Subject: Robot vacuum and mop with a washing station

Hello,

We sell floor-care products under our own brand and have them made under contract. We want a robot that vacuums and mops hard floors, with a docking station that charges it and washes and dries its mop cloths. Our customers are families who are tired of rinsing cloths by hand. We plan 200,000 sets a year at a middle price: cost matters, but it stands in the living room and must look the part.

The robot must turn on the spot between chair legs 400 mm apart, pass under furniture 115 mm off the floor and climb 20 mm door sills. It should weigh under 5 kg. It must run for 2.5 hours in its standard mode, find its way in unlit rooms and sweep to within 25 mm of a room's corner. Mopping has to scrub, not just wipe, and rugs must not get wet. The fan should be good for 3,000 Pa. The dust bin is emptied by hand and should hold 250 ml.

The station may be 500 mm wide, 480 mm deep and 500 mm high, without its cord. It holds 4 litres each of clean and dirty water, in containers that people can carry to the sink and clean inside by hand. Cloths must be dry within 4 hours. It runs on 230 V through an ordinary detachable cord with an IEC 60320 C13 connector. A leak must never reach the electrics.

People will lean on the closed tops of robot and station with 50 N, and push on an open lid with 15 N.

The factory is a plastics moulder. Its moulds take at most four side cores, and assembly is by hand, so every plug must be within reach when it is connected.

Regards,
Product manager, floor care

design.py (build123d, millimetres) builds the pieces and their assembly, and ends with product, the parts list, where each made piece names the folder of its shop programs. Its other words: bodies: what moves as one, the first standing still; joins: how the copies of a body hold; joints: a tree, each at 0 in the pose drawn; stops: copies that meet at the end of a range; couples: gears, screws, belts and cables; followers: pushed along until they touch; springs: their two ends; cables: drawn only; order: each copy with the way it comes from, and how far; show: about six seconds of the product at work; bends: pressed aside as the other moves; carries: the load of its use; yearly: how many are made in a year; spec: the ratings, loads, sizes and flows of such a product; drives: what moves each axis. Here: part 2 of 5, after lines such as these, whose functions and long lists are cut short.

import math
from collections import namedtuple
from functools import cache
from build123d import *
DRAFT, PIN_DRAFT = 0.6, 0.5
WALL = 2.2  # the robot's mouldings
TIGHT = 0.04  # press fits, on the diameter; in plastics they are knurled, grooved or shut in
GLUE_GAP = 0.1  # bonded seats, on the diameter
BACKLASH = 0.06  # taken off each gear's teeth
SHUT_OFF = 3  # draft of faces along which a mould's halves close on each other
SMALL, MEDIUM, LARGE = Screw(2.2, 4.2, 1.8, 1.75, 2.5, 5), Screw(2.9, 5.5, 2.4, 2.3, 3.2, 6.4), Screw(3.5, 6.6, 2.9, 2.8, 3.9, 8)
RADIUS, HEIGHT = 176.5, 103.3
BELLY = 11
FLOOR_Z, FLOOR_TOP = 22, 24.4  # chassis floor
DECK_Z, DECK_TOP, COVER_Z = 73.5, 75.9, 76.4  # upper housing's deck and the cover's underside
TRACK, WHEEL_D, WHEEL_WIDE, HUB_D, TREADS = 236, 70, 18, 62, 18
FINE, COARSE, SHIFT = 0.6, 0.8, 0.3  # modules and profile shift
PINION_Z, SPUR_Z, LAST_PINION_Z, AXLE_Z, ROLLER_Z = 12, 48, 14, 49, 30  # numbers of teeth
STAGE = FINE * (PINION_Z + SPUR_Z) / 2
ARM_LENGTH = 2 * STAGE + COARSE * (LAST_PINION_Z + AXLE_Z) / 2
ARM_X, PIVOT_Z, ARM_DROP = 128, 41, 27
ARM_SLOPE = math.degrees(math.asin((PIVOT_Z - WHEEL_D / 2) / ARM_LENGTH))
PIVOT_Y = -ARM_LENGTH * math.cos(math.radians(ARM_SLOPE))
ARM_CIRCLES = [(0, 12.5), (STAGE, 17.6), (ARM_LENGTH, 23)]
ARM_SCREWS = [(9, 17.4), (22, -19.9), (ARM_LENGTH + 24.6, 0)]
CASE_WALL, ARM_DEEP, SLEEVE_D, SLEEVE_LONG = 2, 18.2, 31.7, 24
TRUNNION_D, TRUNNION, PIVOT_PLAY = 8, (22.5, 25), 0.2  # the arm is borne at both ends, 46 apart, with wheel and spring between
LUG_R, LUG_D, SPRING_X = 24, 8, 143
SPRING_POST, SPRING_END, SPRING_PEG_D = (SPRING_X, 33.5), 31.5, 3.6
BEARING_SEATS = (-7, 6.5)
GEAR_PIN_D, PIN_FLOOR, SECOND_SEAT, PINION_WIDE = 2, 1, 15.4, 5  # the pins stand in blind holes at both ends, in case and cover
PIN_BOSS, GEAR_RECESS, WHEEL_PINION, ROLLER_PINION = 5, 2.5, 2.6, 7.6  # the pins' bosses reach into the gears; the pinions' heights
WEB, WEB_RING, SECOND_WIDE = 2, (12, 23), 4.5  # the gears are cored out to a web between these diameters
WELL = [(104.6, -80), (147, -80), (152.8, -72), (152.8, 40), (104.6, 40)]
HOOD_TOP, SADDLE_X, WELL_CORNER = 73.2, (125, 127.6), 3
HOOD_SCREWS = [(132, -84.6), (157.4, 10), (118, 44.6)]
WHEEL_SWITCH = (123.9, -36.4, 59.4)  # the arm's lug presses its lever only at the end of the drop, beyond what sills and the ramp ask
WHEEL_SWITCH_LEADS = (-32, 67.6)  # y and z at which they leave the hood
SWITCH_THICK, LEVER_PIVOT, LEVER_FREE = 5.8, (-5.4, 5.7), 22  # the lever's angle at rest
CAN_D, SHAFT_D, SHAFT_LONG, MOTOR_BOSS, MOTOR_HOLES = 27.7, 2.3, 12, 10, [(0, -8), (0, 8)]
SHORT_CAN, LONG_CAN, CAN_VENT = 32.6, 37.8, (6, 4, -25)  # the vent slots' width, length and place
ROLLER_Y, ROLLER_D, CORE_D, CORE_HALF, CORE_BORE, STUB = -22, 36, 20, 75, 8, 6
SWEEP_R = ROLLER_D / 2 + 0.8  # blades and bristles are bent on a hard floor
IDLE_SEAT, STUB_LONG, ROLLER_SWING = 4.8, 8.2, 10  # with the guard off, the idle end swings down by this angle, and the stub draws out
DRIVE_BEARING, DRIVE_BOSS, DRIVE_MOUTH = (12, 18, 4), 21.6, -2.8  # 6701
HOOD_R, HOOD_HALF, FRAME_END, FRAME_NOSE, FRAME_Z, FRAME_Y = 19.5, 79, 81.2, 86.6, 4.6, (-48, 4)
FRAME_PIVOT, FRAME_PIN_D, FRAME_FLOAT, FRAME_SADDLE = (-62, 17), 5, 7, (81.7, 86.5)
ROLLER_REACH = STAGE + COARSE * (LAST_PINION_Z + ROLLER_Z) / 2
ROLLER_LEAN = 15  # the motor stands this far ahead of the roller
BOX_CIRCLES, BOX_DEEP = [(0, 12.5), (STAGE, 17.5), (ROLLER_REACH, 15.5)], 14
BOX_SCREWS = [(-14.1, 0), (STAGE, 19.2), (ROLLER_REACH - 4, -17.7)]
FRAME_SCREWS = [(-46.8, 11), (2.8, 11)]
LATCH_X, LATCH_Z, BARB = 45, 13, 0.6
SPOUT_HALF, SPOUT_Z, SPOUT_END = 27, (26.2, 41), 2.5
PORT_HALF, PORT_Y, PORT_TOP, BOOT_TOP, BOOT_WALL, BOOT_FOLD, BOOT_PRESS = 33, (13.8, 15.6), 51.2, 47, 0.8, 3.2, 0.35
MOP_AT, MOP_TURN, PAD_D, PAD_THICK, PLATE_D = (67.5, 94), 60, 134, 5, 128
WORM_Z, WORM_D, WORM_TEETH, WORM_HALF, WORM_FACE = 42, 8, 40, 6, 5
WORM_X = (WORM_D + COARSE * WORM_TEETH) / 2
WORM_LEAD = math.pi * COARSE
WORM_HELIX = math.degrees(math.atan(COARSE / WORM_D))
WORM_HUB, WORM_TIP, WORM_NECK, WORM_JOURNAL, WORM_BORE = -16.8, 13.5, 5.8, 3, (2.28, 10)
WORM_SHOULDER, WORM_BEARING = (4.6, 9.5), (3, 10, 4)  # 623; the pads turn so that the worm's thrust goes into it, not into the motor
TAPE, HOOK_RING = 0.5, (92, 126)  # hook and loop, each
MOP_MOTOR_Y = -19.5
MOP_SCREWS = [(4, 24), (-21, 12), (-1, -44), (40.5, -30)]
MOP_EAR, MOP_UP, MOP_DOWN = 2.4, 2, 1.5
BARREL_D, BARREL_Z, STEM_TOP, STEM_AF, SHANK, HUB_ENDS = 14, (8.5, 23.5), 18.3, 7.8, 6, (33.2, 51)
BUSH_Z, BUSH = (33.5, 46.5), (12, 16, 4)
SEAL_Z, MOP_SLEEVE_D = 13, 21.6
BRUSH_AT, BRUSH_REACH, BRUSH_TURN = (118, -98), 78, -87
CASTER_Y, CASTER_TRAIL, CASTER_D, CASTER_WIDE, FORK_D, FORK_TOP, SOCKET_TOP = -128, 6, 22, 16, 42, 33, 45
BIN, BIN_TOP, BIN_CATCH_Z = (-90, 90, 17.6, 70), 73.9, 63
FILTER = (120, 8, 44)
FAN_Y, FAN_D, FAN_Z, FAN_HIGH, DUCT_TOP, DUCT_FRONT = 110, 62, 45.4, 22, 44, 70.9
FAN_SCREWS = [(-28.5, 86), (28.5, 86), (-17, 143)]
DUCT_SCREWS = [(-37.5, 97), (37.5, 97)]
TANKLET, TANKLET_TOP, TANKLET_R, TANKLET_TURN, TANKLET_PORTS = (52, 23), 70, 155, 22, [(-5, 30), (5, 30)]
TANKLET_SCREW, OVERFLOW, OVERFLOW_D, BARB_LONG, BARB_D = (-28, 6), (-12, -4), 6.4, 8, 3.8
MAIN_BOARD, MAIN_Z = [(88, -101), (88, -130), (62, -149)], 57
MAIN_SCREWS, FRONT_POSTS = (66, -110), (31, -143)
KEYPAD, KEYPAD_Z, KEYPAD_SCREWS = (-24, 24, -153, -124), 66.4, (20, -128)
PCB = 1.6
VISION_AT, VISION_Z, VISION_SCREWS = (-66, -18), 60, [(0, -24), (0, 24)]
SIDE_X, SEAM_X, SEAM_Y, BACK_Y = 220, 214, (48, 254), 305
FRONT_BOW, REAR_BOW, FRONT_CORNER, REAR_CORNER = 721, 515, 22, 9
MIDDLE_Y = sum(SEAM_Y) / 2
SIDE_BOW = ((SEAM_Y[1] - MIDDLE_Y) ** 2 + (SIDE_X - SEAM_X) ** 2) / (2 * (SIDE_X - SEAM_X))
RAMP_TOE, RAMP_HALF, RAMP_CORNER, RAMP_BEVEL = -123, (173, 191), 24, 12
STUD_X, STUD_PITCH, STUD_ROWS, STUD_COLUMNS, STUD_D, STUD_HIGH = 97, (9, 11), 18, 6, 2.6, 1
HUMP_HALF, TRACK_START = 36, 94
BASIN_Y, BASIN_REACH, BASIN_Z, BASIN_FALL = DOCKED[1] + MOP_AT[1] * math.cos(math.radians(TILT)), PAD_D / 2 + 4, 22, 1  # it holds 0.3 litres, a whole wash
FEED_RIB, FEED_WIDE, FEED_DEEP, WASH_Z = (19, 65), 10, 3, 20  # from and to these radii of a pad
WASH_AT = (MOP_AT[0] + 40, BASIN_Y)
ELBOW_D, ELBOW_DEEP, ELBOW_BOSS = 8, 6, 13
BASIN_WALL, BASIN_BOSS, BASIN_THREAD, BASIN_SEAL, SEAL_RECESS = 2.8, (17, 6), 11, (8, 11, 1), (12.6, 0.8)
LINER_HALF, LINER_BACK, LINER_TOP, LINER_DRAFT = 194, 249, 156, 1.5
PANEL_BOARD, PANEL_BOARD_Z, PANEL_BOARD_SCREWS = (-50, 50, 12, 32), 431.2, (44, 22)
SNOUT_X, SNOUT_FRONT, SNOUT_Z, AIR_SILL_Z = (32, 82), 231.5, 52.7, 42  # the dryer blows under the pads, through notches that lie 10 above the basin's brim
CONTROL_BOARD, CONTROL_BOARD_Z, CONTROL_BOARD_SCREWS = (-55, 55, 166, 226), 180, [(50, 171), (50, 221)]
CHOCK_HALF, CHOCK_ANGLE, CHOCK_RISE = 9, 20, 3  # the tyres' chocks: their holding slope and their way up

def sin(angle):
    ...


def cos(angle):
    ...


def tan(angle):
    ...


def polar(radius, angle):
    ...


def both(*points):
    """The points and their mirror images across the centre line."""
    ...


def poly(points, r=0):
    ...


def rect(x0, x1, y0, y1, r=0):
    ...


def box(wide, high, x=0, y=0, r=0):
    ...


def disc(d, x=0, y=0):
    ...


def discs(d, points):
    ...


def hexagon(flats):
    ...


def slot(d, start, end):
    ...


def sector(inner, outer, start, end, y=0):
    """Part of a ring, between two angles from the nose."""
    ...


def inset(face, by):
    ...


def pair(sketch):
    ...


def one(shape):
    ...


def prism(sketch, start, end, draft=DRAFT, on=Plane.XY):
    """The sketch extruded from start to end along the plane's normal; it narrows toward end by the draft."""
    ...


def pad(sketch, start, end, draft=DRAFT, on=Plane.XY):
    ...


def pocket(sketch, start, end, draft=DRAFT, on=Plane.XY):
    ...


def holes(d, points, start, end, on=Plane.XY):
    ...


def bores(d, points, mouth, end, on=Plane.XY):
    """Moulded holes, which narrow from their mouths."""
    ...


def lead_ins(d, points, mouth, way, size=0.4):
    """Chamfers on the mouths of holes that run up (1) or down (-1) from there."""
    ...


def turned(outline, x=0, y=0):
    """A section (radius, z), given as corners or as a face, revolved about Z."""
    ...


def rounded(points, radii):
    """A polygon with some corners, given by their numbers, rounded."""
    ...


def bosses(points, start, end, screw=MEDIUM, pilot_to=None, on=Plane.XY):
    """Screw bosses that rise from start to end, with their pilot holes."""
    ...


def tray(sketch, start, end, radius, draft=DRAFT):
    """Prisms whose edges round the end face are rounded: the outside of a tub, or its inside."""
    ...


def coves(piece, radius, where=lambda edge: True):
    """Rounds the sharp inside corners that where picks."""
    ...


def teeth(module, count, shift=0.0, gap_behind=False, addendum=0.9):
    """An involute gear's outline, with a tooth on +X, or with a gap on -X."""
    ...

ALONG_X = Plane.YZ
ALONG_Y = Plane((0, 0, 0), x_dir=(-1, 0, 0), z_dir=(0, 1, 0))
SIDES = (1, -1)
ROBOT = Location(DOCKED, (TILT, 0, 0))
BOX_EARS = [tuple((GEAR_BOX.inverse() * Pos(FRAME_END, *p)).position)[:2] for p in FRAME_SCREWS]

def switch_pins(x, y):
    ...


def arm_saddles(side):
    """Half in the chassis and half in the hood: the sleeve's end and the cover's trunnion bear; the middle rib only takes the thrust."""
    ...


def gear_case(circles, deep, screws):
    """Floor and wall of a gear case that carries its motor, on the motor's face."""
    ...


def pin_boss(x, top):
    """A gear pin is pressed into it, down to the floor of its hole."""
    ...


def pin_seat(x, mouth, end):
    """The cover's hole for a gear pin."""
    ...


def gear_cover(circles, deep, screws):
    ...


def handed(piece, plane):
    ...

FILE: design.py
@cache
def make_left_arm():
    """The gear case is the swing arm; it pivots on the sleeve round the motor."""
    axle = [(ARM_LENGTH, 0)]
    with BuildPart() as arm:
        pad(disc(SLEEVE_D), 0, CASE_WALL, 0)
        pad([slot(4, (0, 12), (0, LUG_R)), disc(LUG_D, 0, LUG_R)], 0, 10)
        gear_case(ARM_CIRCLES, ARM_DEEP, ARM_SCREWS)
        pocket(disc(LUG_D - 4, 0, LUG_R), 0, 8)
        pad(disc(SPRING_PEG_D, 0, LUG_R), 10, ARM_DEEP + CASE_WALL)  # the spring's peg
        pad(disc(SLEEVE_D), 0, -SLEEVE_LONG)
        pocket(disc(CAN_D + 0.7), -SLEEVE_LONG, 0)
        lead_ins(CAN_D + 0.7, [(0, 0)], -SLEEVE_LONG, 1, 0.3)
        pin_boss(STAGE, 2.6 + GEAR_RECESS)
        pin_boss(2 * STAGE, 7)
        pad(discs(17.4, axle), 0, BEARING_SEATS[0])
        pad(discs(17.4, axle), CASE_WALL, BEARING_SEATS[1] + 5)
        coves(arm, CASE_WALL / 2, lambda edge: edge.is_closed and edge.length > 20 and edge.center(CenterOf.MASS).X > 2 * STAGE)  # round the bearing boss
        bores(11.6, axle, BEARING_SEATS[1], BEARING_SEATS[0])
        for seat in BEARING_SEATS:
            mouth, shoulder = (seat, seat + 5) if seat < 0 else (seat + 5, seat)
            bores(13 - TIGHT / 4, axle, mouth, shoulder)
            lead_ins(13, axle, mouth, math.copysign(1, shoulder - mouth), 0.5)
    return arm.part


def make_right_arm():
    return handed(make_left_arm(), Plane.XZ)


@cache
def make_left_arm_cover():
    with BuildPart() as cover:
        gear_cover(ARM_CIRCLES, ARM_DEEP, ARM_SCREWS)
        pad(slot(6.4, (0, 11), (0, LUG_R)), ARM_DEEP, ARM_DEEP + CASE_WALL, 0)  # keeps the spring on its peg
        pad(disc(5, STAGE, 0), ARM_DEEP, 12.1)
        pad(disc(PIN_BOSS, 2 * STAGE, 0), ARM_DEEP, SECOND_SEAT)  # reaches into the second gear and bears its pin
        pad(disc(TRUNNION_D + 2.4), ARM_DEEP + CASE_WALL, TRUNNION[0], 0)  # thrust shoulder
        pad(disc(TRUNNION_D), *TRUNNION, 0)
        bores(5, [(0, 0)], ARM_DEEP - 1, TRUNNION[1] - 1.6)
        holes(SPRING_PEG_D + 0.2, [(0, LUG_R)], ARM_DEEP, ARM_DEEP + CASE_WALL)
        lead_ins(SPRING_PEG_D + 0.2, [(0, LUG_R)], ARM_DEEP, 1, 0.3)
        pad(discs(5, [(STAGE, 0), (2 * STAGE, 0)]), ARM_DEEP + CASE_WALL, ARM_DEEP + CASE_WALL + 0.4, 0)
        pin_seat(STAGE, 12.1, ARM_DEEP + 1.2)
        pin_seat(2 * STAGE, SECOND_SEAT, ARM_DEEP + 1.2)
    return cover.part


def make_right_arm_cover():
    return handed(make_left_arm_cover(), Plane.XZ)


@cache
def make_left_hood():
    """Closes the wheel well; it has the upper saddles, both stops of the arm and the switch."""
    roof = HOOD_TOP - 2
    dropped = PIVOT_Y + LUG_R * sin(ARM_SLOPE + ARM_DROP) + LUG_D / 2
    with BuildPart() as hood:
        add(tray(poly(WELL, WELL_CORNER), PIVOT_Z, HOOD_TOP, 2.5))
        pad([slot(8, p, Vector(p) + (Vector(130, p[1] / 2) - Vector(p)).normalized() * 5) for p in HOOD_SCREWS], PIVOT_Z, PIVOT_Z + WALL, 0)
        pocket(inset(poly(WELL), WALL - 0.2), PIVOT_Z, roof)
        pad(rect(*SADDLE_X, WELL[0][1] + 1, dropped - LUG_D / 2), roof, PIVOT_Z)
        coves(hood, 1, lambda edge: edge.center().Z > PIVOT_Z + 2 * WALL)
        arm_saddles(1)
        pad(rect(132, 138, dropped - 0.15, dropped + 2).fuse(rect(134, 136, dropped, dropped + 8)), roof, 59.6)
        pad(rect(129.5, 132, -8, 8), roof, WHEEL_D / 2 + ARM_CIRCLES[-1][1])
        x, y, z = WHEEL_SWITCH
        pad(box(11, 3.4, x, y), roof, z + SWITCH_THICK, 0)
        pad(discs(2 - GLUE_GAP, switch_pins(x, y)), z + SWITCH_THICK, z + 0.3, 0)
        pocket(box(6, 6, WELL[0][0] + 1, WHEEL_SWITCH_LEADS[0]), HOOD_TOP, WHEEL_SWITCH_LEADS[1] - 1.6)  # the switch's leads
        holes(MEDIUM.clear, HOOD_SCREWS, PIVOT_Z, PIVOT_Z + WALL)
    return hood.part


def make_right_hood():
    return handed(make_left_hood(), Plane.YZ)


def make_motor_pinion():
    """It is pressed on until its cap stops on the shaft's end."""
    with BuildPart() as pinion:
        pad(teeth(FINE, PINION_Z, SHIFT), 0, PINION_WIDE, 0)
        pad(disc(5), PINION_WIDE, PINION_WIDE + 0.8, 0)
        holes(SHAFT_D - TIGHT, [(0, 0)], 0, PINION_WIDE)
        lead_ins(SHAFT_D, [(0, 0)], 0, 1, 0.3)
    return pinion.part


def compound_gear(wide, module, count, long, recesses):
    """recesses: the room for a pin's boss, in the wheel's end and in the pinion's."""
    with BuildPart() as gear:
        pad(teeth(FINE, SPUR_Z, -SHIFT, True), 0, wide, 0)
        pocket(disc(WEB_RING[1]) - disc(WEB_RING[0]), 0, wide - WEB, 0)
        pad(teeth(module, count, SHIFT), wide, wide + long, 0)
        holes(GEAR_PIN_D + 0.15, [(0, 0)], 0, wide + long)
        for end, way, deep in zip((0, wide + long), SIDES, recesses):
            if deep:
                holes(PIN_BOSS + 0.6, [(0, 0)], end, end + way * deep)
            lead_ins(GEAR_PIN_D + 0.15, [(0, 0)], end + way * deep, way, 0.3)
    return gear.part


def make_first_gear():
    return compound_gear(3.6, FINE, PINION_Z, 5.4, (GEAR_RECESS, 0))


def make_second_gear():
    return compound_gear(SECOND_WIDE, COARSE, LAST_PINION_Z, 6, (0, GEAR_RECESS))


def make_axle_gear():
    with BuildPart() as gear:
        pad(teeth(COARSE, AXLE_Z, -SHIFT, True), 0.6, 6, 0)
        pad(disc(8), 0, 0.6, 0)
        pocket(disc(32) - disc(13), 6, 3, 0)
        holes(6 - TIGHT, [(0, 0)], 0, 6)
        holes(8.8, [(0, 0)], 6, 4.4)
        lead_ins(6, [(0, 0)], 4.4, -1, 0.3)
    return gear.part


AXLE = [(0, 0), (2.2, 0), (2.5, 0.3), (2.5, 10.5), (3, 11.5), (3, 34.4), (4.2, 34.4), (4.2, 35.9), (3.9, 36.2), (0, 36.2)]
AXLE_KNURLS = [(0.5, 10), (30.2, 34.2)]


def make_axle():
    with BuildPart() as axle:
        add(turned(AXLE))
    return axle.part


@cache
def make_wheel_hub():
    with BuildPart() as hub:
        pad(disc(HUB_D), WHEEL_WIDE, 0)
        pocket(disc(HUB_D - 4), WHEEL_WIDE, 2)
        pad(disc(22.6), 2, WHEEL_WIDE - 0.4)  # hair labyrinth round the bearing boss
        pocket(disc(19), WHEEL_WIDE, 2)
        pad(disc(10), 2, 11)
        coves(hub, 1)
        pad([Rot(0, 0, 60 * k) * rect(10.5, HUB_D / 2 - 1.5, -0.8, 0.8) for k in range(6)], 2, 12)
        coves(hub, 0.6, lambda edge: edge.center().Z < 11)
        pad(disc(7.6), 11, 11.9, 0)
        holes(5 - TIGHT, [(0, 0)], 0, 12)
        bores(6.3, [(0, 0)], 12, 7.8)
        lead_ins(5, [(0, 0)], 7.8, -1)
    return hub.part


def tyre_blank():
    middle = WHEEL_WIDE / 2
    with BuildPart() as tyre:
        for end, turn in ((0, 0), (WHEEL_WIDE, 180 / TREADS)):
            pad(disc(WHEEL_D - 4), middle, end)
            pad([sector(WHEEL_D / 2 - 3, WHEEL_D / 2, turn + 360 * k / TREADS - 7, turn + 360 * k / TREADS + 7) for k in range(TREADS)], middle, end)
    return tyre.part


def make_tyre():
    with BuildPart() as tyre:
        add(tyre_blank())
        pocket(disc(HUB_D), WHEEL_WIDE, 0)
    return tyre.part


# ---- Robot: caster
def caster_slides():
    return [one(prism(disc(3 - TIGHT, CASTER_TRAIL, CASTER_D / 2), side * (CASTER_WIDE / 2 - 1), side * 45, 0, ALONG_X)) for side in SIDES]


@cache
def caster_fork_blank():
    r, rim = FORK_D / 2, 27
    bowl = lambda off: turned(rounded([(0, 7 + off), (r - 0.3 - off, 7 + off), (r - off, rim), (0, rim)], {1: 10 - off}))
    room = box(CASTER_WIDE + 0.8, CASTER_D + 1.6, 0, CASTER_TRAIL, 2)
    with BuildPart() as fork:
        add(bowl(0))
        add(one(bowl(2).cut(*prism(inset(room, -2.4), 6, CASTER_D + 3.2))), mode=Mode.SUBTRACT)
        pocket(room, 6, CASTER_D + 1)
        pad(disc(9), CASTER_D + 3, FORK_TOP)
        holes(4 - TIGHT, [(0, 0)], FORK_TOP, CASTER_D + 1)
        lead_ins(4, [(0, 0)], FORK_TOP, -1)
        bores(4.6, [(0, 0)], CASTER_D + 1, FORK_TOP - 7.6)
    return fork.part


def make_caster_fork():
    with BuildPart() as fork:
        add(caster_fork_blank())
        add(caster_slides(), mode=Mode.SUBTRACT)
    return fork.part


def make_caster_wheel():
    r, half = CASTER_D / 2, CASTER_WIDE / 2
    with BuildPart() as wheel:
        for side in SIDES:
            add(turned(rounded([(0, 0), (r, 0), (r - 0.15, side * half), (0, side * half)], {2: 1.5})))
            add(turned([(3.8, side * half), (r - 2.6, side * half), (r - 2.7, side * 1.2), (3.9, side * 1.2)]), mode=Mode.SUBTRACT)
            bores(3.3, [(0, 0)], side * half, 0)
    return wheel.part


STEM = [(0, -9), (1.7, -9), (2, -8.7), (2, 0), (3.5, 0), (3.5, 1), (2, 1), (2, 14.2), (1.7, 14.5), (0, 14.5)]
STEM_KNURL = (-8, -1)
STEM_GROOVE = (3.2, SOCKET_TOP - FORK_TOP + 0.2, SOCKET_TOP - FORK_TOP + 0.85)


CASTER_PIN = [(0, -12), (1.2, -12), (1.5, -11.7), (1.5, 11.7), (1.2, 12), (0, 12)]
CASTER_PIN_KNURL = (8.6, 11.6)


def make_caster_pin():
    with BuildPart() as pin:
        add(turned(CASTER_PIN))
    return pin.part


def make_caster_stem():
    with BuildPart() as stem:
        add(turned(STEM))
        pocket(disc(6) - disc(STEM_GROOVE[0]), *STEM_GROOVE[1:], 0)
    return stem.part


# ---- Robot: roller unit
def arch(radius, bottom, start, end, rising):
    """A round-topped channel along the roller, with draft on its sides and ends."""
    y, z = ROLLER_Y, ROLLER_D / 2
    foot = radius + (z - bottom) * sin(1)
    side = lambda s: (y + s * radius * cos(1), z + radius * sin(1))
    section = Face(Wire([Edge.make_three_point_arc(side(-1), (y, z + radius), side(1)), *Wire.make_polygon([side(1), (y + foot, bottom), (y - foot, bottom), side(-1)], close=False).edges()]))
    return one(one(prism(section, start - 1, end + 1, 0, ALONG_X)).intersect(one(prism(rect(start, end, -90, 40), bottom, 60, rising))))


def roller_frame_slides():
    """The suction mouth with the room under it, the two pivot pins, and the pilot holes for the gear case."""
    y, z = FRAME_PIVOT
    with BuildPart() as mouth:
        pad(rect(-SPOUT_HALF + 2, SPOUT_HALF - 2, SPOUT_Z[0] + 1.8, SPOUT_Z[1] - 1.8, 2), 40, ROLLER_Y + 4, on=ALONG_Y)
        pad(rect(-SPOUT_HALF - 2, SPOUT_HALF + 2, FRAME_Z + 1.6, SPOUT_Z[0] + 0.4), 40, ROLLER_Y + HOOD_R + 2.2, on=ALONG_Y)
        pad(rect(-SPOUT_HALF - 2, SPOUT_HALF + 2, FRAME_Z + 1.6, SPOUT_Z[1]), 40, 20, 0, ALONG_Y)
    with BuildPart() as left:
        pad(discs(MEDIUM.pilot + 0.2, FRAME_SCREWS), 96, FRAME_END - 8.4, PIN_DRAFT, ALONG_X)
        pad(rect(y, 8, 7, 15), 95, 115, 0, ALONG_X)
        pad(rect(y - 4, y + 4, 0, z + 4), FRAME_END - 0.6, 115, 0, ALONG_X)
    with BuildPart() as right:
        pad(rect(y - 4, y + 4, 0, z + 4), 0.6 - FRAME_END, -115, 0, ALONG_X)
    return [mouth.part, left.part, right.part]


def under_frame_steps():
    """The room under the towing arms, the tabs and the drive boss's slot; it widens downward."""
    y, z = FRAME_PIVOT

    def under(top, front, back, start, end):
        grow = (top - FRAME_Z) * (tan(SHUT_OFF) - tan(DRAFT))
        room = prism(pair(rect(72 - grow, FRAME_END + grow, front - grow, back + grow)), FRAME_Z, top, SHUT_OFF)
        return [one(side.intersect(one(prism(rect(-90, 90, start, end), FRAME_Z, top, 0)))) for side in room]

    top = ROLLER_D / 2 + DRIVE_BOSS / 2 + 0.2
    slope = one(prism(rect(0, FRAME_END + (top - FRAME_Z) * (tan(SHUT_OFF) - tan(DRAFT)), -90, 40), FRAME_Z, top, SHUT_OFF))
    boss = one(arch(DRIVE_BOSS / 2 + 0.2, FRAME_Z - 1, HOOD_HALF, FRAME_END + 2, 0).intersect(slope))
    return [*under(z - 2.8, y - 3.2, -41, -90, -50.5), *under(BELLY + WALL, -3, 12.5, 6.5, 40), boss]


@cache
def roller_frame_blank():
    y, z = FRAME_PIVOT
    with BuildPart() as frame:
        add(arch(HOOD_R + 1.8, FRAME_Z, -FRAME_END, FRAME_END, DRAFT))
        add(arch(9, FRAME_Z, -FRAME_NOSE, -HOOD_HALF - 1, DRAFT))
        pad(rect(-FRAME_END + 2, FRAME_END - 2, *FRAME_Y), FRAME_Z, FRAME_Z + 2, 0)
        pad(rect(-SPOUT_HALF, SPOUT_HALF, ROLLER_Y + 2, SPOUT_END), FRAME_Z, SPOUT_Z[1])
        pad(pair([rect(LATCH_X - 5, LATCH_X + 5, FRAME_Y[0] - 0.2, -42), rect(LATCH_X - 5, LATCH_X + 5, -2, FRAME_Y[1] + 0.2)]), FRAME_Z, LATCH_Z)
        pocket(pair([box(6.4, 2.8, LATCH_X, row) for row in (-45, 1)]), FRAME_Z, LATCH_Z - 1.8)
        # Towing arms, and the tabs that rest on the bottom cover
        pad(pair(rect(72, FRAME_END, y - 3.2, -41)), FRAME_Z, z + 2.8)
        pad(pair(rect(72, FRAME_END, -3, 12.5)), FRAME_Z, BELLY + 2 * WALL)
        pocket(pair(rect(70, 90, y - 5, -50.5)), FRAME_Z, z - 2.8)
        pocket(pair(rect(74, FRAME_END - 2.2, y - 1.2, -52)), z - 2.8, z + 0.8)
        pocket(pair(rect(74, FRAME_END - 2.2, -49.6, -44.4)), z + 2.8, z - 2.8)
        pocket([rect(2.2 - FRAME_END, -74, -48.4, -44), rect(2.2 - FRAME_END, -74, 0, 4.4)], FRAME_Z, z - 4.8)
        pocket(pair(rect(70, 90, 6.5, 20)), FRAME_Z, BELLY + WALL)
        add(arch(HOOD_R, FRAME_Z - 1, -HOOD_HALF, HOOD_HALF, DRAFT), mode=Mode.SUBTRACT)
        add(arch(6.55, FRAME_Z - 1, -84.2, -HOOD_HALF + 2, DRAFT), mode=Mode.SUBTRACT)  # bearing seat
        add(arch(DRIVE_BOSS / 2 + 0.2, FRAME_Z - 1, HOOD_HALF - 2, FRAME_END + 2, 0), mode=Mode.SUBTRACT)
    return frame.part


def make_roller_frame():
    mouth = roller_frame_slides()[0]
    with BuildPart() as frame:
        add(roller_frame_blank())
        add(mouth, mode=Mode.SUBTRACT)
        pocket(discs(MEDIUM.pilot + 0.2, FRAME_SCREWS), 96, FRAME_END - 8.4, PIN_DRAFT, ALONG_X)
        for side in SIDES:
            pad(disc(FRAME_PIN_D, *FRAME_PIVOT), side * (FRAME_END - 1), side * FRAME_SADDLE[1], PIN_DRAFT, ALONG_X)
    return frame.part


def latch(wide, root, catch, way, ramp=0.0, draft=DRAFT):
    """A snap arm on Y = 0 that reaches from root past catch, with its barb toward -Y; way is +1 if it points up. With a ramp, a pull frees it."""
    tip, lean = catch + way * (3 + ramp), abs(catch - root) * sin(DRAFT)
    barb = -lean - BARB - 0.1
    section = poly([(0, root), (1.7, root), (1.3 - lean, tip), (0.4 - lean, tip), (barb + 0.1, catch + way * (0.8 + ramp)), (barb, catch + way * ramp), (-lean, catch)])
    return one(one(prism(section, -wide, wide, 0, ALONG_X)).intersect(one(prism(box(wide, 10), root, tip, draft))))


LidLatches = namedtuple("LidLatches", "places wide top under catch")


def barb_windows(latches):
    """The room over the barbs of a lid's latches, up through the lid; it widens upward."""
    places, wide, top, under, catch = latches
    lean, flare = (under - catch) * sin(DRAFT), (top - under) * tan(SHUT_OFF)
    barb = -lean - BARB - 0.1
    section = poly([(0, top), (0, under), (-lean, catch), (barb, catch), (barb - (top - catch) * tan(SHUT_OFF), top)])
    window = one(one(prism(section, -wide, wide, 0, ALONG_X)).intersect(one(prism(box(wide + 2 * flare, 10), top, catch - 1, SHUT_OFF))))
    return [place * window for place in places]


def round_barb_windows(latches):
    """The room under a lid that surrounds these windows."""
    room = one(prism(rect(-latches.wide / 2 - 1, latches.wide / 2 + 1, -2.2, 0.5), latches.under, latches.catch - 2, 0))
    return [one((place * room).cut(window)) for place, window in zip(latches.places, barb_windows(latches))]


def hang_latches(latches):
    add(barb_windows(latches), mode=Mode.SUBTRACT)
    add([place * latch(latches.wide, latches.under, latches.catch, -1, draft=SHUT_OFF) for place in latches.places])


def make_roller_guard():
    low = FRAME_Z - 2
    latches = [Location((x, y, 0), (0, 0, turn)) for x in (-LATCH_X, LATCH_X) for y, turn in ((FRAME_Y[0] - 0.3, 180), (FRAME_Y[1] + 0.3, 0))]
    with BuildPart() as guard:
        pad(rect(-FRAME_NOSE, FRAME_END - 0.4, FRAME_Y[0] - 2.4, FRAME_Y[1] + 2.4, 3), FRAME_Z, low, 25)
        pocket(rect(-CORE_HALF - 1, CORE_HALF + 1, ROLLER_Y - 13.4, ROLLER_Y + 13.4, 3), low, FRAME_Z, 0)
        pocket([place * rect(-4.4, 4.4, -2, 0) for place in latches], low, FRAME_Z, 0)
        add([place * latch(8, FRAME_Z, LATCH_Z + 0.05, 1, ramp) for place, ramp in zip(latches, (0, BARB) * 2)])  # hooked in front; a pull frees the rear
        # The lip lifts the frame over sills
        y, top = FRAME_Y[0], BELLY - 0.7
        lip = poly([(y - 0.4, low), (y - 1.6, low), (y - 12.2, top - 0.9), (y - 12.2, top), (y - 10.4, top), (y - 1.6, FRAME_Z), (y - 0.4, FRAME_Z)])
        for start, end in ((-70, -LATCH_X - 6), (6 - LATCH_X, LATCH_X - 6), (LATCH_X + 6, 70)):
            pad(lip, start, end, 0, ALONG_X)
        pad(box(3, 9, -81.7, ROLLER_Y), FRAME_Z, ROLLER_D / 2 - 6.55)  # holds the bearing in its seat
    return guard.part


BLADE = [(6.8, -1.75), (8.3, -1.75), (8.3, -0.75), (SWEEP_R, -0.5), (SWEEP_R, 0.5), (8.3, 0.75), (8.3, 1.75), (6.8, 1.75)]
BLADE_SLOT = [(6.7, -1.85), (8.4, -1.85), (8.4, -0.85), (11, -0.85), (11, 0.85), (8.4, 0.85), (8.4, 1.85), (6.7, 1.85)]


def core_section():
    return disc(CORE_D).cut(box(CORE_BORE, CORE_BORE), *[Rot(0, 0, 90 * k) * poly(BLADE_SLOT) for k in range(4)]).face()


def make_roller_core():
    with BuildPart() as core:
        pad(core_section(), -CORE_HALF, CORE_HALF, 0)
    return core.part


def make_roller_blade():
    with BuildPart() as blade:
        pad(poly(BLADE), -CORE_HALF, CORE_HALF, 0)
    return blade.part


def make_bristle_strip():
    with BuildPart() as strip:
        pad(poly([*BLADE[:3], (10.2, -0.75), (SWEEP_R - 0.1, -1.8), (SWEEP_R - 0.1, 1.8), (10.2, 0.75), *BLADE[-3:]]), -CORE_HALF, CORE_HALF, 0)
    return strip.part


def roller_cap():
    add(turned([(0, 0), (CORE_D / 2 + 1.5, 0), (CORE_D / 2 + 1.5, 0.8), (5, 2), (0, 2)]))
    pad(box(CORE_BORE + 2 * TIGHT, CORE_BORE + 2 * TIGHT, r=0.6), 0, -3, 0)
    pad(box(CORE_BORE, CORE_BORE, r=0.6), -3, -9)
    pocket(disc(4.4), -9, 0)


def make_drive_cap():
    with BuildPart() as cap:
        roller_cap()
        pad(box(STUB, STUB, r=0.6), 2, STUB_LONG)
        chamfer(cap.edges().group_by(Axis.Z)[-1], 0.45)
        pocket(disc(2.6), 0, STUB_LONG - 2)
    return cap.part


def make_idle_cap():
    with BuildPart() as cap:
        roller_cap()
        pad(disc(6.8), 2, IDLE_SEAT, 0)
        pad(disc(5 + TIGHT), IDLE_SEAT, IDLE_SEAT + 4, 0)
        chamfer(cap.edges().group_by(Axis.Z)[-1], 0.3)
        pocket(disc(2.6), 0, IDLE_SEAT - 1)
    return cap.part


def make_roller_gear_case():
    with BuildPart() as case:
        pad([slot(8, (ROLLER_REACH, 0), p) for p in BOX_EARS], 0, CASE_WALL, 0)
        gear_case(BOX_CIRCLES, BOX_DEEP, BOX_SCREWS)
        pin_boss(STAGE, 2.3 + GEAR_RECESS)
        # The sealed bearing stands behind a lip that keeps hair from it
        bore, outside, wide = DRIVE_BEARING
        axis = [(ROLLER_REACH, 0)]
        pad(discs(DRIVE_BOSS, axis), 0, DRIVE_MOUTH, 0)
        holes(bore + 0.5, axis, DRIVE_MOUTH, CASE_WALL)
        holes(outside - 1.6, axis, CASE_WALL - wide - 0.15, CASE_WALL)
        bores(outside - TIGHT / 4, axis, CASE_WALL, CASE_WALL - wide)
        lead_ins(outside, axis, CASE_WALL, -1)
        holes(MEDIUM.clear, BOX_EARS, 0, CASE_WALL)
    return case.part

def make_roller_gear_cover():
    with BuildPart() as cover:
        gear_cover(BOX_CIRCLES, BOX_DEEP, BOX_SCREWS)
        pad(disc(5, STAGE, 0), BOX_DEEP, 13.2, 0)
        pad(discs(7, [(STAGE, 0), (ROLLER_REACH, 0)]), BOX_DEEP + CASE_WALL, BOX_DEEP + CASE_WALL + 1.2, 0)
        pin_seat(STAGE, 13.2, BOX_DEEP + 1.4)
        holes(3.8, [(ROLLER_REACH, 0)], 13, BOX_DEEP + 1.7)  # with room for the gate's scar on the journal's end
        lead_ins(3.8, [(ROLLER_REACH, 0)], BOX_DEEP - 0.3, 1, 0.3)
    return cover.part


def make_roller_gear():
    """Its square socket is flared like a ball end's, so that the roller can swing down in it."""
    socket, land = Rot(0, 0, -ROLLER_LEAN) * box(STUB + 0.4, STUB + 0.4, r=0.4), -0.6
    with BuildPart() as gear:
        pad(teeth(COARSE, ROLLER_Z, -SHIFT, True), 2.3, 7.8, 0)
        pad(disc(DRIVE_BEARING[0] + 1.4), 2.3, CASE_WALL, 0)
        pad(disc(DRIVE_BEARING[0] + TIGHT), CASE_WALL, DRIVE_MOUTH, 0)
        chamfer(gear.edges().group_by(Axis.Z)[0], 0.3)
        pad(disc(3.6), 7.8, BOX_DEEP + 0.9)
        pocket(disc(17) - disc(11), 7.8, 4.8, 0)
        pocket(socket, land, 2.8, 0)
        pocket(socket, land, DRIVE_MOUTH, -16)
    return gear.part


def boot_section(top, grow):
    return rect(0.3 - SPOUT_HALF - grow, SPOUT_HALF - 0.3 + grow, SPOUT_Z[0] - grow, top + grow, 0.5 + grow)


def boot_body(wall, beyond=2):
    """Collar, two folds and the sleeve in the port. It flares upward, the way the frame lifts."""
    start, end = SPOUT_END + 0.2, PORT_Y[0] - 0.3
    mitres = [(-0.6, 1), (0, 1.7), (0, 1.7), (0, 1.7), (0.35, 1)]  # they keep the wall even on the slopes
    folds = [(start + (end - start) * k / 4 + along * wall, SPOUT_Z[1] + (BOOT_TOP - SPOUT_Z[1]) * k / 4, 0.2 * k / 4 + BOOT_FOLD * (k % 2) + out * wall)
             for k, (along, out) in enumerate(mitres)]
    rows = [(-0.1, SPOUT_Z[1], wall), *folds, (BIN[2] + beyond, BOOT_TOP, 0.2 + wall)]
    return loft([ALONG_Y.location * Pos(0, 0, y) * boot_section(top, grow) for y, top, grow in rows], ruled=True, mode=Mode.PRIVATE)


def boot_outside():
    """Its lip follows the draft of the bin's wall."""
    lip = Plane((0, BIN[2] + BOOT_PRESS, BIN_TOP), z_dir=(0, -cos(DRAFT), -sin(DRAFT)))
    return one(boot_body(BOOT_WALL).split(lip))


def make_bellows():
    """From the floating frame to the fixed port; its lip seals on the bin. Its folds hold 17 of wall, and the frame's lift asks for 15."""
    with BuildPart() as boot:
        add(boot_outside())
        add(boot_body(0), mode=Mode.SUBTRACT)
    return boot.part


def make_suction_port():
    """The bellows is bonded into its collar; it slides up into the chassis, and stands on the bottom cover."""
    opening = boot_section(BOOT_TOP, 0.2 + BOOT_WALL + GLUE_GAP / 2)
    with BuildPart() as port:
        pad(rect(-PORT_HALF, PORT_HALF, BELLY + WALL, PORT_TOP, 1) - opening, *PORT_Y, 0, ALONG_Y)
        pad(boot_section(BOOT_TOP, 3.2) - opening, PORT_Y[1], PORT_Y[1] + 1.2, 0, ALONG_Y)
    return port.part


# ---- Robot: mop drives
def trough(radius, start, end, way):
    """Half a barrel along the worm's axis, above or below it, with draft on its flanks and ends."""
    at = lambda r, angle: (polar(r, angle)[0] - WORM_X, WORM_Z + way * polar(r, angle)[1])
    flanks = Wire.make_polygon([at(radius, 176), at(radius / cos(4), 180), at(radius / cos(4), 0), at(radius, 4)], close=False)
    section = Face(Wire([Edge.make_three_point_arc(*(at(radius, angle) for angle in (4, 90, 176))), *flanks.edges()]))
    return one(one(prism(section, start - 1, end + 1, 0, ALONG_Y)).intersect(one(prism(rect(-10, 50, start, end), WORM_Z - way, WORM_Z + way * 20))))


def mop_shell(way):
    """One half of the worm gearbox; the two clamp the motor's can and the worm's bearing between them. It is filled with grease."""
    back, seat = MOP_MOTOR_Y - SHORT_CAN, WORM_SHOULDER[1]
    pad([disc(40), rect(8, WORM_X + 7.4, -19, WORM_TIP + 2.8, 2)], WORM_Z, WORM_Z + way * 8.5)
    add(trough(CAN_D / 2 + 2, back - 2.4, MOP_MOTOR_Y + 2.2, way))
    pad([slot(8, (x, y), (0.7 * x, 0.7 * y) if y > 0 else (WORM_X, y)) for x, y in MOP_SCREWS], WORM_Z, WORM_Z + way * MOP_EAR, 0)
    pocket([disc(35.8), rect(10, WORM_X + 5.4, -17.3, seat - 0.4, 1)], WORM_Z, WORM_Z + way * 6.3)
    add([trough(CAN_D / 2, back - 0.2, MOP_MOTOR_Y + 0.2, way), trough(5.2, MOP_MOTOR_Y - 1, -16, way),
         trough(10.6, back - 4, back + 1, way), trough(WORM_BEARING[1] / 2, seat - 1, WORM_TIP + 0.08, way), trough(3.6, seat, WORM_TIP + 0.8, way)], mode=Mode.SUBTRACT)
    # Two thin keys in the can's vent keep it from turning; windows leave the vent and the can open to the air
    vent = MOP_MOTOR_Y + CAN_VENT[2]
    pad(box(CAN_VENT[0] - 0.2, CAN_VENT[1] - 0.2, WORM_X, vent), WORM_Z + way * (CAN_D / 2 + 0.6), WORM_Z + way * (CAN_D / 2 - 1.8), 0)
    pocket([box(CAN_VENT[0] - 2.2, CAN_VENT[1] + 3, WORM_X, vent), box(16, 13, WORM_X, MOP_MOTOR_Y - 11, 2)], WORM_Z + way * (CAN_D / 2 + 3), WORM_Z + way * 8)
    holes(MEDIUM.clear, MOP_SCREWS, WORM_Z, WORM_Z + way * MOP_EAR)


@cache
def make_left_mop_case():
    with BuildPart() as case:
        mop_shell(-1)
        pad(disc(MOP_SLEEVE_D), WORM_Z - 8, SEAL_Z)
        pad(disc(20), WORM_Z - 7, BUSH_Z[0] + BUSH[2], 0)
        bores(BUSH[1] - TIGHT / 2, [(0, 0)], BUSH_Z[0] + BUSH[2], BUSH_Z[0])
        lead_ins(BUSH[1], [(0, 0)], BUSH_Z[0] + BUSH[2], -1)
        pocket(disc(15), BUSH_Z[0], BARREL_Z[1] + MOP_UP + 1.6)
        holes(12.4, [(0, 0)], SEAL_Z, BUSH_Z[0])
        pocket(disc(BARREL_D + 0.6), SEAL_Z, BARREL_Z[1] + MOP_UP)
        bores(17.8, [(0, 0)], SEAL_Z, SEAL_Z + 3)
        lead_ins(17.8, [(0, 0)], SEAL_Z, 1)
    return case.part


def make_right_mop_case():
    return handed(make_left_mop_case(), Plane.YZ)


@cache
def make_left_mop_lid():
    with BuildPart() as lid:
        mop_shell(1)
        pad(disc(20), WORM_Z + 7, BUSH_Z[1], 0)
        pad(disc(20), WORM_Z + 8, BUSH_Z[1] + BUSH[2] + 1.6, 0)
        bores(BUSH[1] - TIGHT / 2, [(0, 0)], BUSH_Z[1], BUSH_Z[1] + BUSH[2])
        lead_ins(BUSH[1], [(0, 0)], BUSH_Z[1], 1)
        holes(13, [(0, 0)], WORM_Z, WORM_Z + 12)
    return lid.part


def make_right_mop_lid():
    return handed(make_left_mop_lid(), Plane.YZ)


WORM_OUTSIDE, WORM_ROOT = WORM_D + 2 * COARSE, WORM_D - 2.5 * COARSE
WORM_CHAMFER = (WORM_OUTSIDE - WORM_NECK) / 2  # to below the root, so that the thread's ends are blunt


def worm_gap(d):
    """The width of the worm's groove at a diameter, with backlash."""
    return WORM_LEAD / 2 + BACKLASH / 2 + (d - WORM_D) * sin(20) / cos(20)


def make_worm():
    """One start, right-handed, with a gap facing -X at its middle."""
    half = lambda d: worm_gap(d) / 2
    over = WORM_OUTSIDE + 0.4
    gap = Plane.XZ.location * poly([(WORM_ROOT / 2, -half(WORM_ROOT)), (over / 2, -half(over)), (over / 2, half(over)), (WORM_ROOT / 2, half(WORM_ROOT))])
    turn = Solid.sweep(gap, Edge.make_helix(WORM_LEAD, WORM_LEAD, WORM_D / 2), is_frenet=True)
    with BuildPart() as worm:
        pad(disc(WORM_OUTSIDE), -WORM_HALF, WORM_HALF, 0)
        chamfer(worm.edges().filter_by(GeomType.CIRCLE), WORM_CHAMFER)
        for k in range(-4, 3):
            add(Pos(0, 0, (k + 0.5) * WORM_LEAD) * turn, mode=Mode.SUBTRACT)
        pad(disc(WORM_NECK), WORM_HUB, -WORM_HALF, 0)
        pad(disc(WORM_SHOULDER[0]), WORM_HALF, WORM_SHOULDER[1], 0)
        pad(disc(WORM_JOURNAL), WORM_SHOULDER[1], WORM_TIP, 0)
        holes(WORM_BORE[0], [(0, 0)], WORM_HUB, WORM_HUB + WORM_BORE[1])
    return worm.part


def worm_wheel_blank():
    low, high = WORM_Z - WORM_FACE / 2, WORM_Z + WORM_FACE / 2
    with BuildPart() as wheel:
        pad(disc(COARSE * (WORM_TEETH + 2)), low, high, 0)
        pad(disc(15), BUSH_Z[0] + BUSH[2] + 0.15, BUSH_Z[1] - 0.15, 0)
        pad(disc(BUSH[0] - 0.15), *HUB_ENDS, 0)
        chamfer([wheel.edges().sort_by(Axis.Z)[end] for end in (0, -1)], 0.3)
        pocket(disc(25) - disc(15), high, high - 2.6, 0)
        pocket(box(SHANK + 0.55, SHANK + 0.55, r=0.5), *HUB_ENDS, 0.5)
    return wheel.part


def make_worm_wheel():
    twist = math.degrees(WORM_FACE * sin(WORM_HELIX) / cos(WORM_HELIX) / (COARSE * WORM_TEETH / 2))
    outline = Location((0, 0, WORM_Z - WORM_FACE / 2), (0, 0, -twist / 2)) * teeth(COARSE, WORM_TEETH, addendum=1)
    with BuildPart() as wheel:
        add(Solid.extrude_linear_with_rotation(outline, outline.location.position, (0, 0, WORM_FACE), twist))
        holes(26, [(0, 0)], 0, HEIGHT)
        add(worm_wheel_blank().intersect(one(prism(disc(27), 0, HEIGHT, 0))))
    return wheel.part


def make_mop_spindle():
    top = HUB_ENDS[1] + MOP_DOWN
    with BuildPart() as spindle:
        pad(disc(BARREL_D + 0.1), *BARREL_Z, 0.5)
        pad(box(SHANK + 0.3, SHANK + 0.3, r=0.8), BARREL_Z[1], top, 0.5)
        pocket(hexagon(STEM_AF + 0.3), BARREL_Z[0], STEM_TOP)
        pocket(hexagon(STEM_AF + 1.3), BARREL_Z[0], BARREL_Z[0] + 0.8, 45)
        holes(6 + GLUE_GAP, [(0, 0)], STEM_TOP, STEM_TOP + 3)
        bores(3.4, [(0, 0)], STEM_TOP + 3, top - 10.5)
        bores(MEDIUM.pilot, [(0, 0)], top, top - 10.5)
    return spindle.part


def make_mop_plate():
    top = PAD_THICK + 2
    with BuildPart() as plate:
        pad(disc(PLATE_D), PAD_THICK, top, 2)
        pad(disc(HOOK_RING[0] - 0.6), PAD_THICK, PAD_THICK - TAPE, 0)  # centres the ring of hook tape
        pad([disc(PLATE_D - 0.6) - disc(PLATE_D - 3.6), disc(95) - disc(92), disc(78) - disc(75), disc(BARREL_D + 1)], top, BARREL_Z[0], 2)  # rim, water gutter, hub
        pad([Rot(0, 0, 60 * k) * rect(7, 38, -0.7, 0.7) for k in range(6)], top, BARREL_Z[0] - 0.3, 0)
        pocket([sector(40.5, 44.5, 30 * k - 8, 30 * k + 8) for k in range(12)], PAD_THICK - TAPE, top, 0)
        pad(hexagon(STEM_AF), BARREL_Z[0], STEM_TOP - 0.1)
        holes(4 - TIGHT, [(0, 0)], STEM_TOP, STEM_TOP - 10)
        bores(4.3, [(0, 0)], STEM_TOP, STEM_TOP - 4.5)
        lead_ins(4.3, [(0, 0)], STEM_TOP - 0.1, -1, 0.3)
    return plate.part


PAD_HOLE, CLOTH_THICK = 36, PAD_THICK - 2 * TAPE


def make_mop_pad():
    """Microfibre terry; it peels off the plate to be laundered. The overlock seam that binds both edges to its loop backing is left out"""
    with BuildPart() as cloth:
        pad(disc(PAD_D) - disc(PAD_HOLE), 0, CLOTH_THICK, 0)
    return cloth.part


# ---- Robot: side brushes
def strand(rows, section):
    """A strand along X through rows of (x, z, half width, half height)."""
    return [Plane((x, 0, z), x_dir=(0, 1, 0), z_dir=(1, 0, 0)).location * section(wide, high) for x, z, wide, high in rows]


@cache
def make_bristle_tuft():
    rows = [(30, 7.4, 1.3, 1.1), (38, 4.9, 1.5, 1.2), (46, 2.5, 2.2, 1.2), (56, 1.3, 3, 1.1), (67, 1.25, 3.9, 1.1), (BRUSH_REACH, 1.25, 4.8, 1.1)]
    with BuildPart() as tuft:
        loft(strand(rows, lambda wide, high: Face(Wire.make_ellipse(wide, high))))
    return tuft.part


def brush_tufts():
    return [Rot(0, 0, 120 * k) * make_bristle_tuft() for k in range(3)]


@cache
def brush_hub_blank():
    rows = [(9, 9, 3.4, 1.9), (18, 9, 3.1, 1.9), (25, 8.4, 2.9, 2), (31, 7.1, 2.8, 2.1), (37, 5.2, 2.8, 2.1)]
    six = lambda wide, high: poly([(wide, 0), (wide - 1, high), (1 - wide, high), (-wide, 0), (1 - wide, -high), (wide - 1, -high)])
    with BuildPart() as hub:
        add(turned([(0, 5.4), (9.5, 5.4), (12, 9), (11.8, 16), (9.8, 16), (9.6, 9.6), (8, 7.6), (4.8, 7.6), (4.6, 16), (0, 16)]))
        arm = loft(strand(rows, six), ruled=True, mode=Mode.PRIVATE).cut(*prism(disc(20), 0, 20, 0))
        add([Rot(0, 0, 120 * k) * one(arm) for k in range(3)])
        pocket(box(5, 5, r=0.4), 16, 8.4)
    return hub.part


def make_brush_hub():
    with BuildPart() as hub:
        add(brush_hub_blank())
        add(brush_tufts(), mode=Mode.SUBTRACT)
    return hub.part


# ---- Robot: bin, air and water
BIN_MIDDLE = (BIN[2] + BIN[3]) / 2
FILTER_Y = BIN[3] - 12
BIN_WINDOW = rect(-SPOUT_HALF + 2, SPOUT_HALF - 2, 27.4, 38.6, 2)


def bin_slides():
    return [one(prism(BIN_WINDOW, BIN[2] + 3, -10, 0, ALONG_Y)), one(prism(BIN_WINDOW, BIN[3] - 3, 100, 0, ALONG_Y))]


@cache
def bin_blank():
    floor, half = FLOOR_TOP + 2, FILTER[0] / 2
    with BuildPart() as tub:
        pad(rect(*BIN, 4), BIN_TOP, FLOOR_TOP)
        chamfer(tub.edges().group_by(Axis.Z)[0], 0.7)  # leads it in between the seals
        pad(pair(box(2.4, 14, BIN[1], BIN_MIDDLE)), BIN_TOP, BIN_CATCH_Z)
        add(tray(inset(rect(*BIN, 4), 2), BIN_TOP, floor, 1), mode=Mode.SUBTRACT)
        guide = [(-3, -6.2), (2.6, -6.2), (2.6, 11), (0.1, 11), (0.1, 6.2), (-3, 6.2), (-3, 4.1), (0.1, 4.1), (0.1, -4.1), (-3, -4.1)]
        pad(pair(Pos(half, FILTER_Y) * poly(guide)), floor, floor + FILTER[2], 0.5)  # the filter's guides
        pad(poly([(-32, BIN[2] + 1), (-30, BIN[2] + 1), (-30, 31), (30, 31), (30, BIN[2] + 1), (32, BIN[2] + 1), (32, 33), (-32, 33)]), floor, 50)  # weir behind the inlet
        coves(tub, 0.6, lambda edge: edge.length > 50 and abs(edge.center().X) < 1 and edge.center().Y < BIN_MIDDLE)
    return tub.part


def make_dust_bin():
    with BuildPart() as tub:
        add(bin_blank())
        add(bin_slides(), mode=Mode.SUBTRACT)
    return tub.part


BIN_LATCHES = LidLatches([Location((side * (BIN[1] + 1.3), BIN_MIDDLE, 0), (0, 0, -90 * side)) for side in SIDES], 10, DECK_TOP, BIN_TOP, BIN_CATCH_Z - 0.05)


def make_bin_lid():
    with BuildPart() as lid:
        pad([rect(*BIN, 4), box(2 * BIN[1] + 6.2, 16, 0, BIN_MIDDLE)], BIN_TOP, DECK_TOP, 0)
        pad(inset(rect(*BIN, 4), 2.2) - inset(rect(*BIN, 4), 3.6), BIN_TOP, BIN_TOP - 2.5, 0)
        half = FILTER[0] / 2 + 2.4
        rib = rect(-half, half, FILTER_Y - 1, BIN[3] - 2.3) - rect(2 - half, half - 2, FILTER_Y + 1, BIN[3])
        pad(rib, BIN_TOP, FLOOR_TOP + 2 + FILTER[2])  # presses the filter down, and shuts the way over its guides
        pad(pair(box(26, 22, 17, 38, 6)), BIN_TOP, BIN_TOP - 12)  # finger grip
        pocket(pair(box(22, 18, 17, 38, 4)), DECK_TOP, BIN_TOP - 10)
        hang_latches(BIN_LATCHES)
    return lid.part


def make_fan_duct():
    plan = rounded([(-33, DUCT_FRONT), (33, DUCT_FRONT), (33, FAN_Y + 28), (-33, FAN_Y + 28)], {2: 24, 3: 24})
    with BuildPart() as duct:
        pad(plan, FLOOR_TOP, DUCT_TOP)
        pad([slot(8, (x, y), (0.8 * x, y)) for x, y in DUCT_SCREWS], FLOOR_TOP, FLOOR_TOP + 2, 0)
        pad(slot(7.4, FAN_SCREWS[2], (-12, FAN_Y + 22)), FLOOR_TOP, DUCT_TOP)
        add(tray(inset(plan, 2), FLOOR_TOP, DUCT_TOP - 2, 1), mode=Mode.SUBTRACT)
        pocket(slot(4.2, FAN_SCREWS[2], (-16, FAN_Y + 30.5)), FLOOR_TOP, DUCT_TOP - 2)
        pocket(rect(-SPOUT_HALF + 1, SPOUT_HALF - 1, DUCT_FRONT - 1, DUCT_FRONT + 4), FLOOR_TOP, 39)
        bosses(FAN_SCREWS, DUCT_TOP, DUCT_TOP + 8)
        holes(30, [(0, FAN_Y)], FLOOR_TOP, DUCT_TOP)
        holes(MEDIUM.clear, DUCT_SCREWS, FLOOR_TOP, FLOOR_TOP + 2)
    return duct.part


FOAM, FOAM_CORNER = 2, 2
BIN_GASKET, BIN_GASKET_HOLE, FAN_GASKET = (64, 19), (52, 11), (46, 30)


def make_bin_gasket():
    with BuildPart() as gasket:
        pad(box(*BIN_GASKET, r=FOAM_CORNER) - box(*BIN_GASKET_HOLE, r=FOAM_CORNER), 0, FOAM, 0)
    return gasket.part


def make_fan_gasket():
    with BuildPart() as gasket:
        pad(disc(FAN_GASKET[0]) - disc(FAN_GASKET[1]), 0, FOAM, 0)
    return gasket.part


def reservoir_slide():
    with BuildPart() as steel:
        pad(rect(-8, 8, TANKLET_PORTS[0][1] - 4, TANKLET_TOP + 5), TANKLET[0] / 2 - 1.2, 60, 0, ALONG_X)
        pad(discs(1.8, TANKLET_PORTS), TANKLET[0] / 2 + BARB_LONG, TANKLET[0] / 2 - 3, PIN_DRAFT, ALONG_X)
    return steel.part


@cache
def reservoir_blank():
    x, y = TANKLET_SCREW
    with BuildPart() as tub:
        pad(box(*TANKLET, r=3), TANKLET_TOP, FLOOR_TOP)
        pad(slot(SMALL.boss + 1.6, (x, y), (x + 2, y)), TANKLET_TOP, FLOOR_TOP)
        pocket(box(TANKLET[0] - 3.6, TANKLET[1] - 3.6, r=1.4), TANKLET_TOP, FLOOR_TOP + 1.8)
        pocket(disc(3.2, x, y), TANKLET_TOP, FLOOR_TOP + 9)
        bores(MEDIUM.pilot, [(x, y)], FLOOR_TOP, FLOOR_TOP + 9)
        # The standpipe vents it, and leads an overflow out onto the pad
        pad(disc(OVERFLOW_D, *OVERFLOW), FLOOR_TOP, BELLY + 1)
        pad(disc(OVERFLOW_D + 0.6, *OVERFLOW), FLOOR_TOP + 1.8, TANKLET_TOP - 4)
        bores(4, [OVERFLOW], TANKLET_TOP - 4, 40)
        bores(3.8, [OVERFLOW], BELLY + 1, 40)
    return tub.part


def make_reservoir():
    with BuildPart() as tub:
        add(reservoir_blank())
        pad(discs(4.2, TANKLET_PORTS), TANKLET[0] / 2 - 1.2, TANKLET[0] / 2 + BARB_LONG, on=ALONG_X)  # hose barbs
        bores(1.8, TANKLET_PORTS, TANKLET[0] / 2 + BARB_LONG, TANKLET[0] / 2 - 3, ALONG_X)
    return tub.part


def make_reservoir_lid():
    with BuildPart() as lid:
        pad(box(*TANKLET, r=3), TANKLET_TOP, TANKLET_TOP + 1.8, 0)
        pad(box(TANKLET[0] - 3.8, TANKLET[1] - 3.8, r=1.4) - box(TANKLET[0] - 6.4, TANKLET[1] - 6.4, r=0.6), TANKLET_TOP, TANKLET_TOP - 2, 0)
    return lid.part


CONTACT = [(0, -7), (1.7, -7), (2, -6.7), (2, 0), (4.2, 0), (4.2, 1.3), (3.7, 1.8), (0, 1.8)]
CONTACT_KNURL = (-3, -0.3)


def make_charging_contact():
    with BuildPart() as contact:
        add(turned(CONTACT))
    return contact.part


SPREADER, SPREADER_THICK, SPREADER_CORNER = (42, 58), 1.5, 3


def make_heat_spreader():
    with BuildPart() as plate:
        pad(box(*SPREADER, r=SPREADER_CORNER), 0, SPREADER_THICK, 0)
        holes(MEDIUM.clear, VISION_SCREWS, 0, SPREADER_THICK)
    return plate.part


# ---- Circuit boards
def bare_board(outline, screws, screw=MEDIUM):
    with BuildPart() as board:
        pad(outline, 0, PCB, 0)
        holes(screw.clear, screws, 0, PCB)
    return board.part


MAIN_OUTLINE = MAIN_BOARD + [(-x, y) for x, y in reversed(MAIN_BOARD)]


def make_main_board():
    return bare_board(poly(MAIN_OUTLINE), both(MAIN_SCREWS, FRONT_POSTS))


def make_key_board():
    return bare_board(rect(*KEYPAD), both(KEYPAD_SCREWS), SMALL)


def make_control_board():
    return bare_board(rect(*CONTROL_BOARD), both(*CONTROL_BOARD_SCREWS))


def make_panel_board():
    return bare_board(rect(*PANEL_BOARD), both(PANEL_BOARD_SCREWS), SMALL)


# ---- Station: outline, base and frames
@cache
def plan(inward=0.0):
    """The station seen from above: four bows and their corners."""
    bow = lambda radius, x, y, seam: Location((x, y, 0), (0, 0, seam)) * disc(2 * (radius - inward))
    face = bow(FRONT_BOW, 0, FRONT_BOW, 90)
    for other in (bow(REAR_BOW, 0, BACK_Y - REAR_BOW, -90), bow(SIDE_BOW, SIDE_X - SIDE_BOW, MIDDLE_Y, 180), bow(SIDE_BOW, SIDE_BOW - SIDE_X, MIDDLE_Y, 0)):
        face = (face & other).face()
    face = face.fillet_2d(FRONT_CORNER - inward, face.vertices().sort_by(Axis.Y)[:2])
    return face.fillet_2d(REAR_CORNER - inward, face.vertices().sort_by(Axis.Y)[-2:])


def between(face, front, back):
    return (face & rect(-300, 300, front, back)).face()


def under_ramp(depth):
    """All that lies deeper than this under the plane that the robot stands on."""
    return one(prism(box(900, 900), -depth, -200, 0)).moved(ROBOT)


def ramp_plan():
    toe, bay = RAMP_HALF
    return rounded([(-toe, RAMP_TOE), (toe, RAMP_TOE), (bay, 22), (bay, LINER_BACK - 3.6), (-bay, LINER_BACK - 3.6), (-bay, 22)], {0: RAMP_CORNER, 1: RAMP_CORNER, 3: 58, 4: 58})


def ramp_dishes(down=0.0):
    """The shallow valleys on both sides of the caster's hump."""
    section = [(HUMP_HALF, 9), (HUMP_HALF + 10, 2.7), (HUMP_HALF + 17, 2.7), (TRACK_START - 2, 9), (TRACK_START - 2, 14), (HUMP_HALF, 14)]
    rings = [Wire.make_polygon([(x, y, z + rise - down) for x, z in section]) for y, rise in ((RAMP_TOE - 1, 0), (-80, 0), (25, 21))]
    dish = Solid.make_loft(rings, ruled=True)
    return [dish, dish.mirror(Plane.YZ)]


def basin(grow):
    """Its floor falls gently to the sump at the front."""
    floor = one(prism(box(900, 900), -grow, -50, 0)).moved(Location((0, BASIN_Y - BASIN_REACH, BASIN_Z), (BASIN_FALL, 0, 0)))
    tub = one(one(prism(slot(2 * (BASIN_REACH + grow), (-MOP_AT[0], BASIN_Y), (MOP_AT[0], BASIN_Y)), 60, 0, 1)).cut(floor)).solid()
    return tub.fillet(BASIN_WALL / 2 + grow, tub.faces().sort_by(Axis.Z)[0].edges())


def feed_ribs(inward, gap=0):
    """Outlines of the two level ribs that lead the wash water under the pads, inset; gap leaves room for the feed pipes."""
    start, end = (MOP_AT[0] + r + side * FEED_WIDE / 2 for r, side in zip(FEED_RIB, SIDES))
    runs = [(start, WASH_AT[0] - gap), (WASH_AT[0] + gap, end)] if gap else [(start, end)]
    return pair([slot(FEED_WIDE - 2 * inward, (a, BASIN_Y), (b, BASIN_Y)) for a, b in runs])


def washboards():
    """The ribs that the pads turn on. The pad lies on the feed rib's groove, so the water must pass through its pile."""
    scrapers = [Location((x, BASIN_Y, 0), (0, 0, 90 * k + 45)) * slot(3, (20, 0), (58, 0)) for x, _ in both(MOP_AT) for k in range(4)]
    return one(one(prism(scrapers + feed_ribs(0) + discs(ELBOW_BOSS, both(WASH_AT)), BASIN_Z - 0.5, 60)).intersect(under_ramp(0)))


def air_notches(wall=0):
    """In the basin's rear rim, ahead of the dryer's snouts."""
    return prism(pair(rect(SNOUT_X[0] + 3 - wall, SNOUT_X[1] - 3 + wall, BASIN_Y + PAD_D / 2 - 6, LINER_BACK)), 60, AIR_SILL_Z - wall)


def elbow_sockets(points, top):
    holes(ELBOW_D, points, top - ELBOW_DEEP, top)
    lead_ins(ELBOW_D, points, top - ELBOW_DEEP, 1)


CHOCK_CREST = Vector(-WHEEL_D / 2 * sin(CHOCK_ANGLE), WHEEL_D / 2 * (1 - cos(CHOCK_ANGLE))) + Vector(polar(0.5, 180 - CHOCK_ANGLE))


def chock():
    """Seen from the side. The tyre climbs its long, studded back, rolls over the crest and rests against it, which holds the robot on the electrodes."""
    (y, z), foot = tuple(CHOCK_CREST)[:2], -STUD_HIGH - 0.2
    return poly([(y + (z - foot) / tan(CHOCK_ANGLE), foot), (y, z), (y - 1, z), (y - 3, z - STUD_HIGH), (y - 3 - (z - STUD_HIGH - foot) / tan(CHOCK_RISE), foot)])


def stud_top(x, y):
    on_chock = abs(abs(x) - TRACK / 2) < CHOCK_HALF
    return max(0, CHOCK_CREST.Y + (y - CHOCK_CREST.X + 3) * tan(CHOCK_RISE)) * on_chock
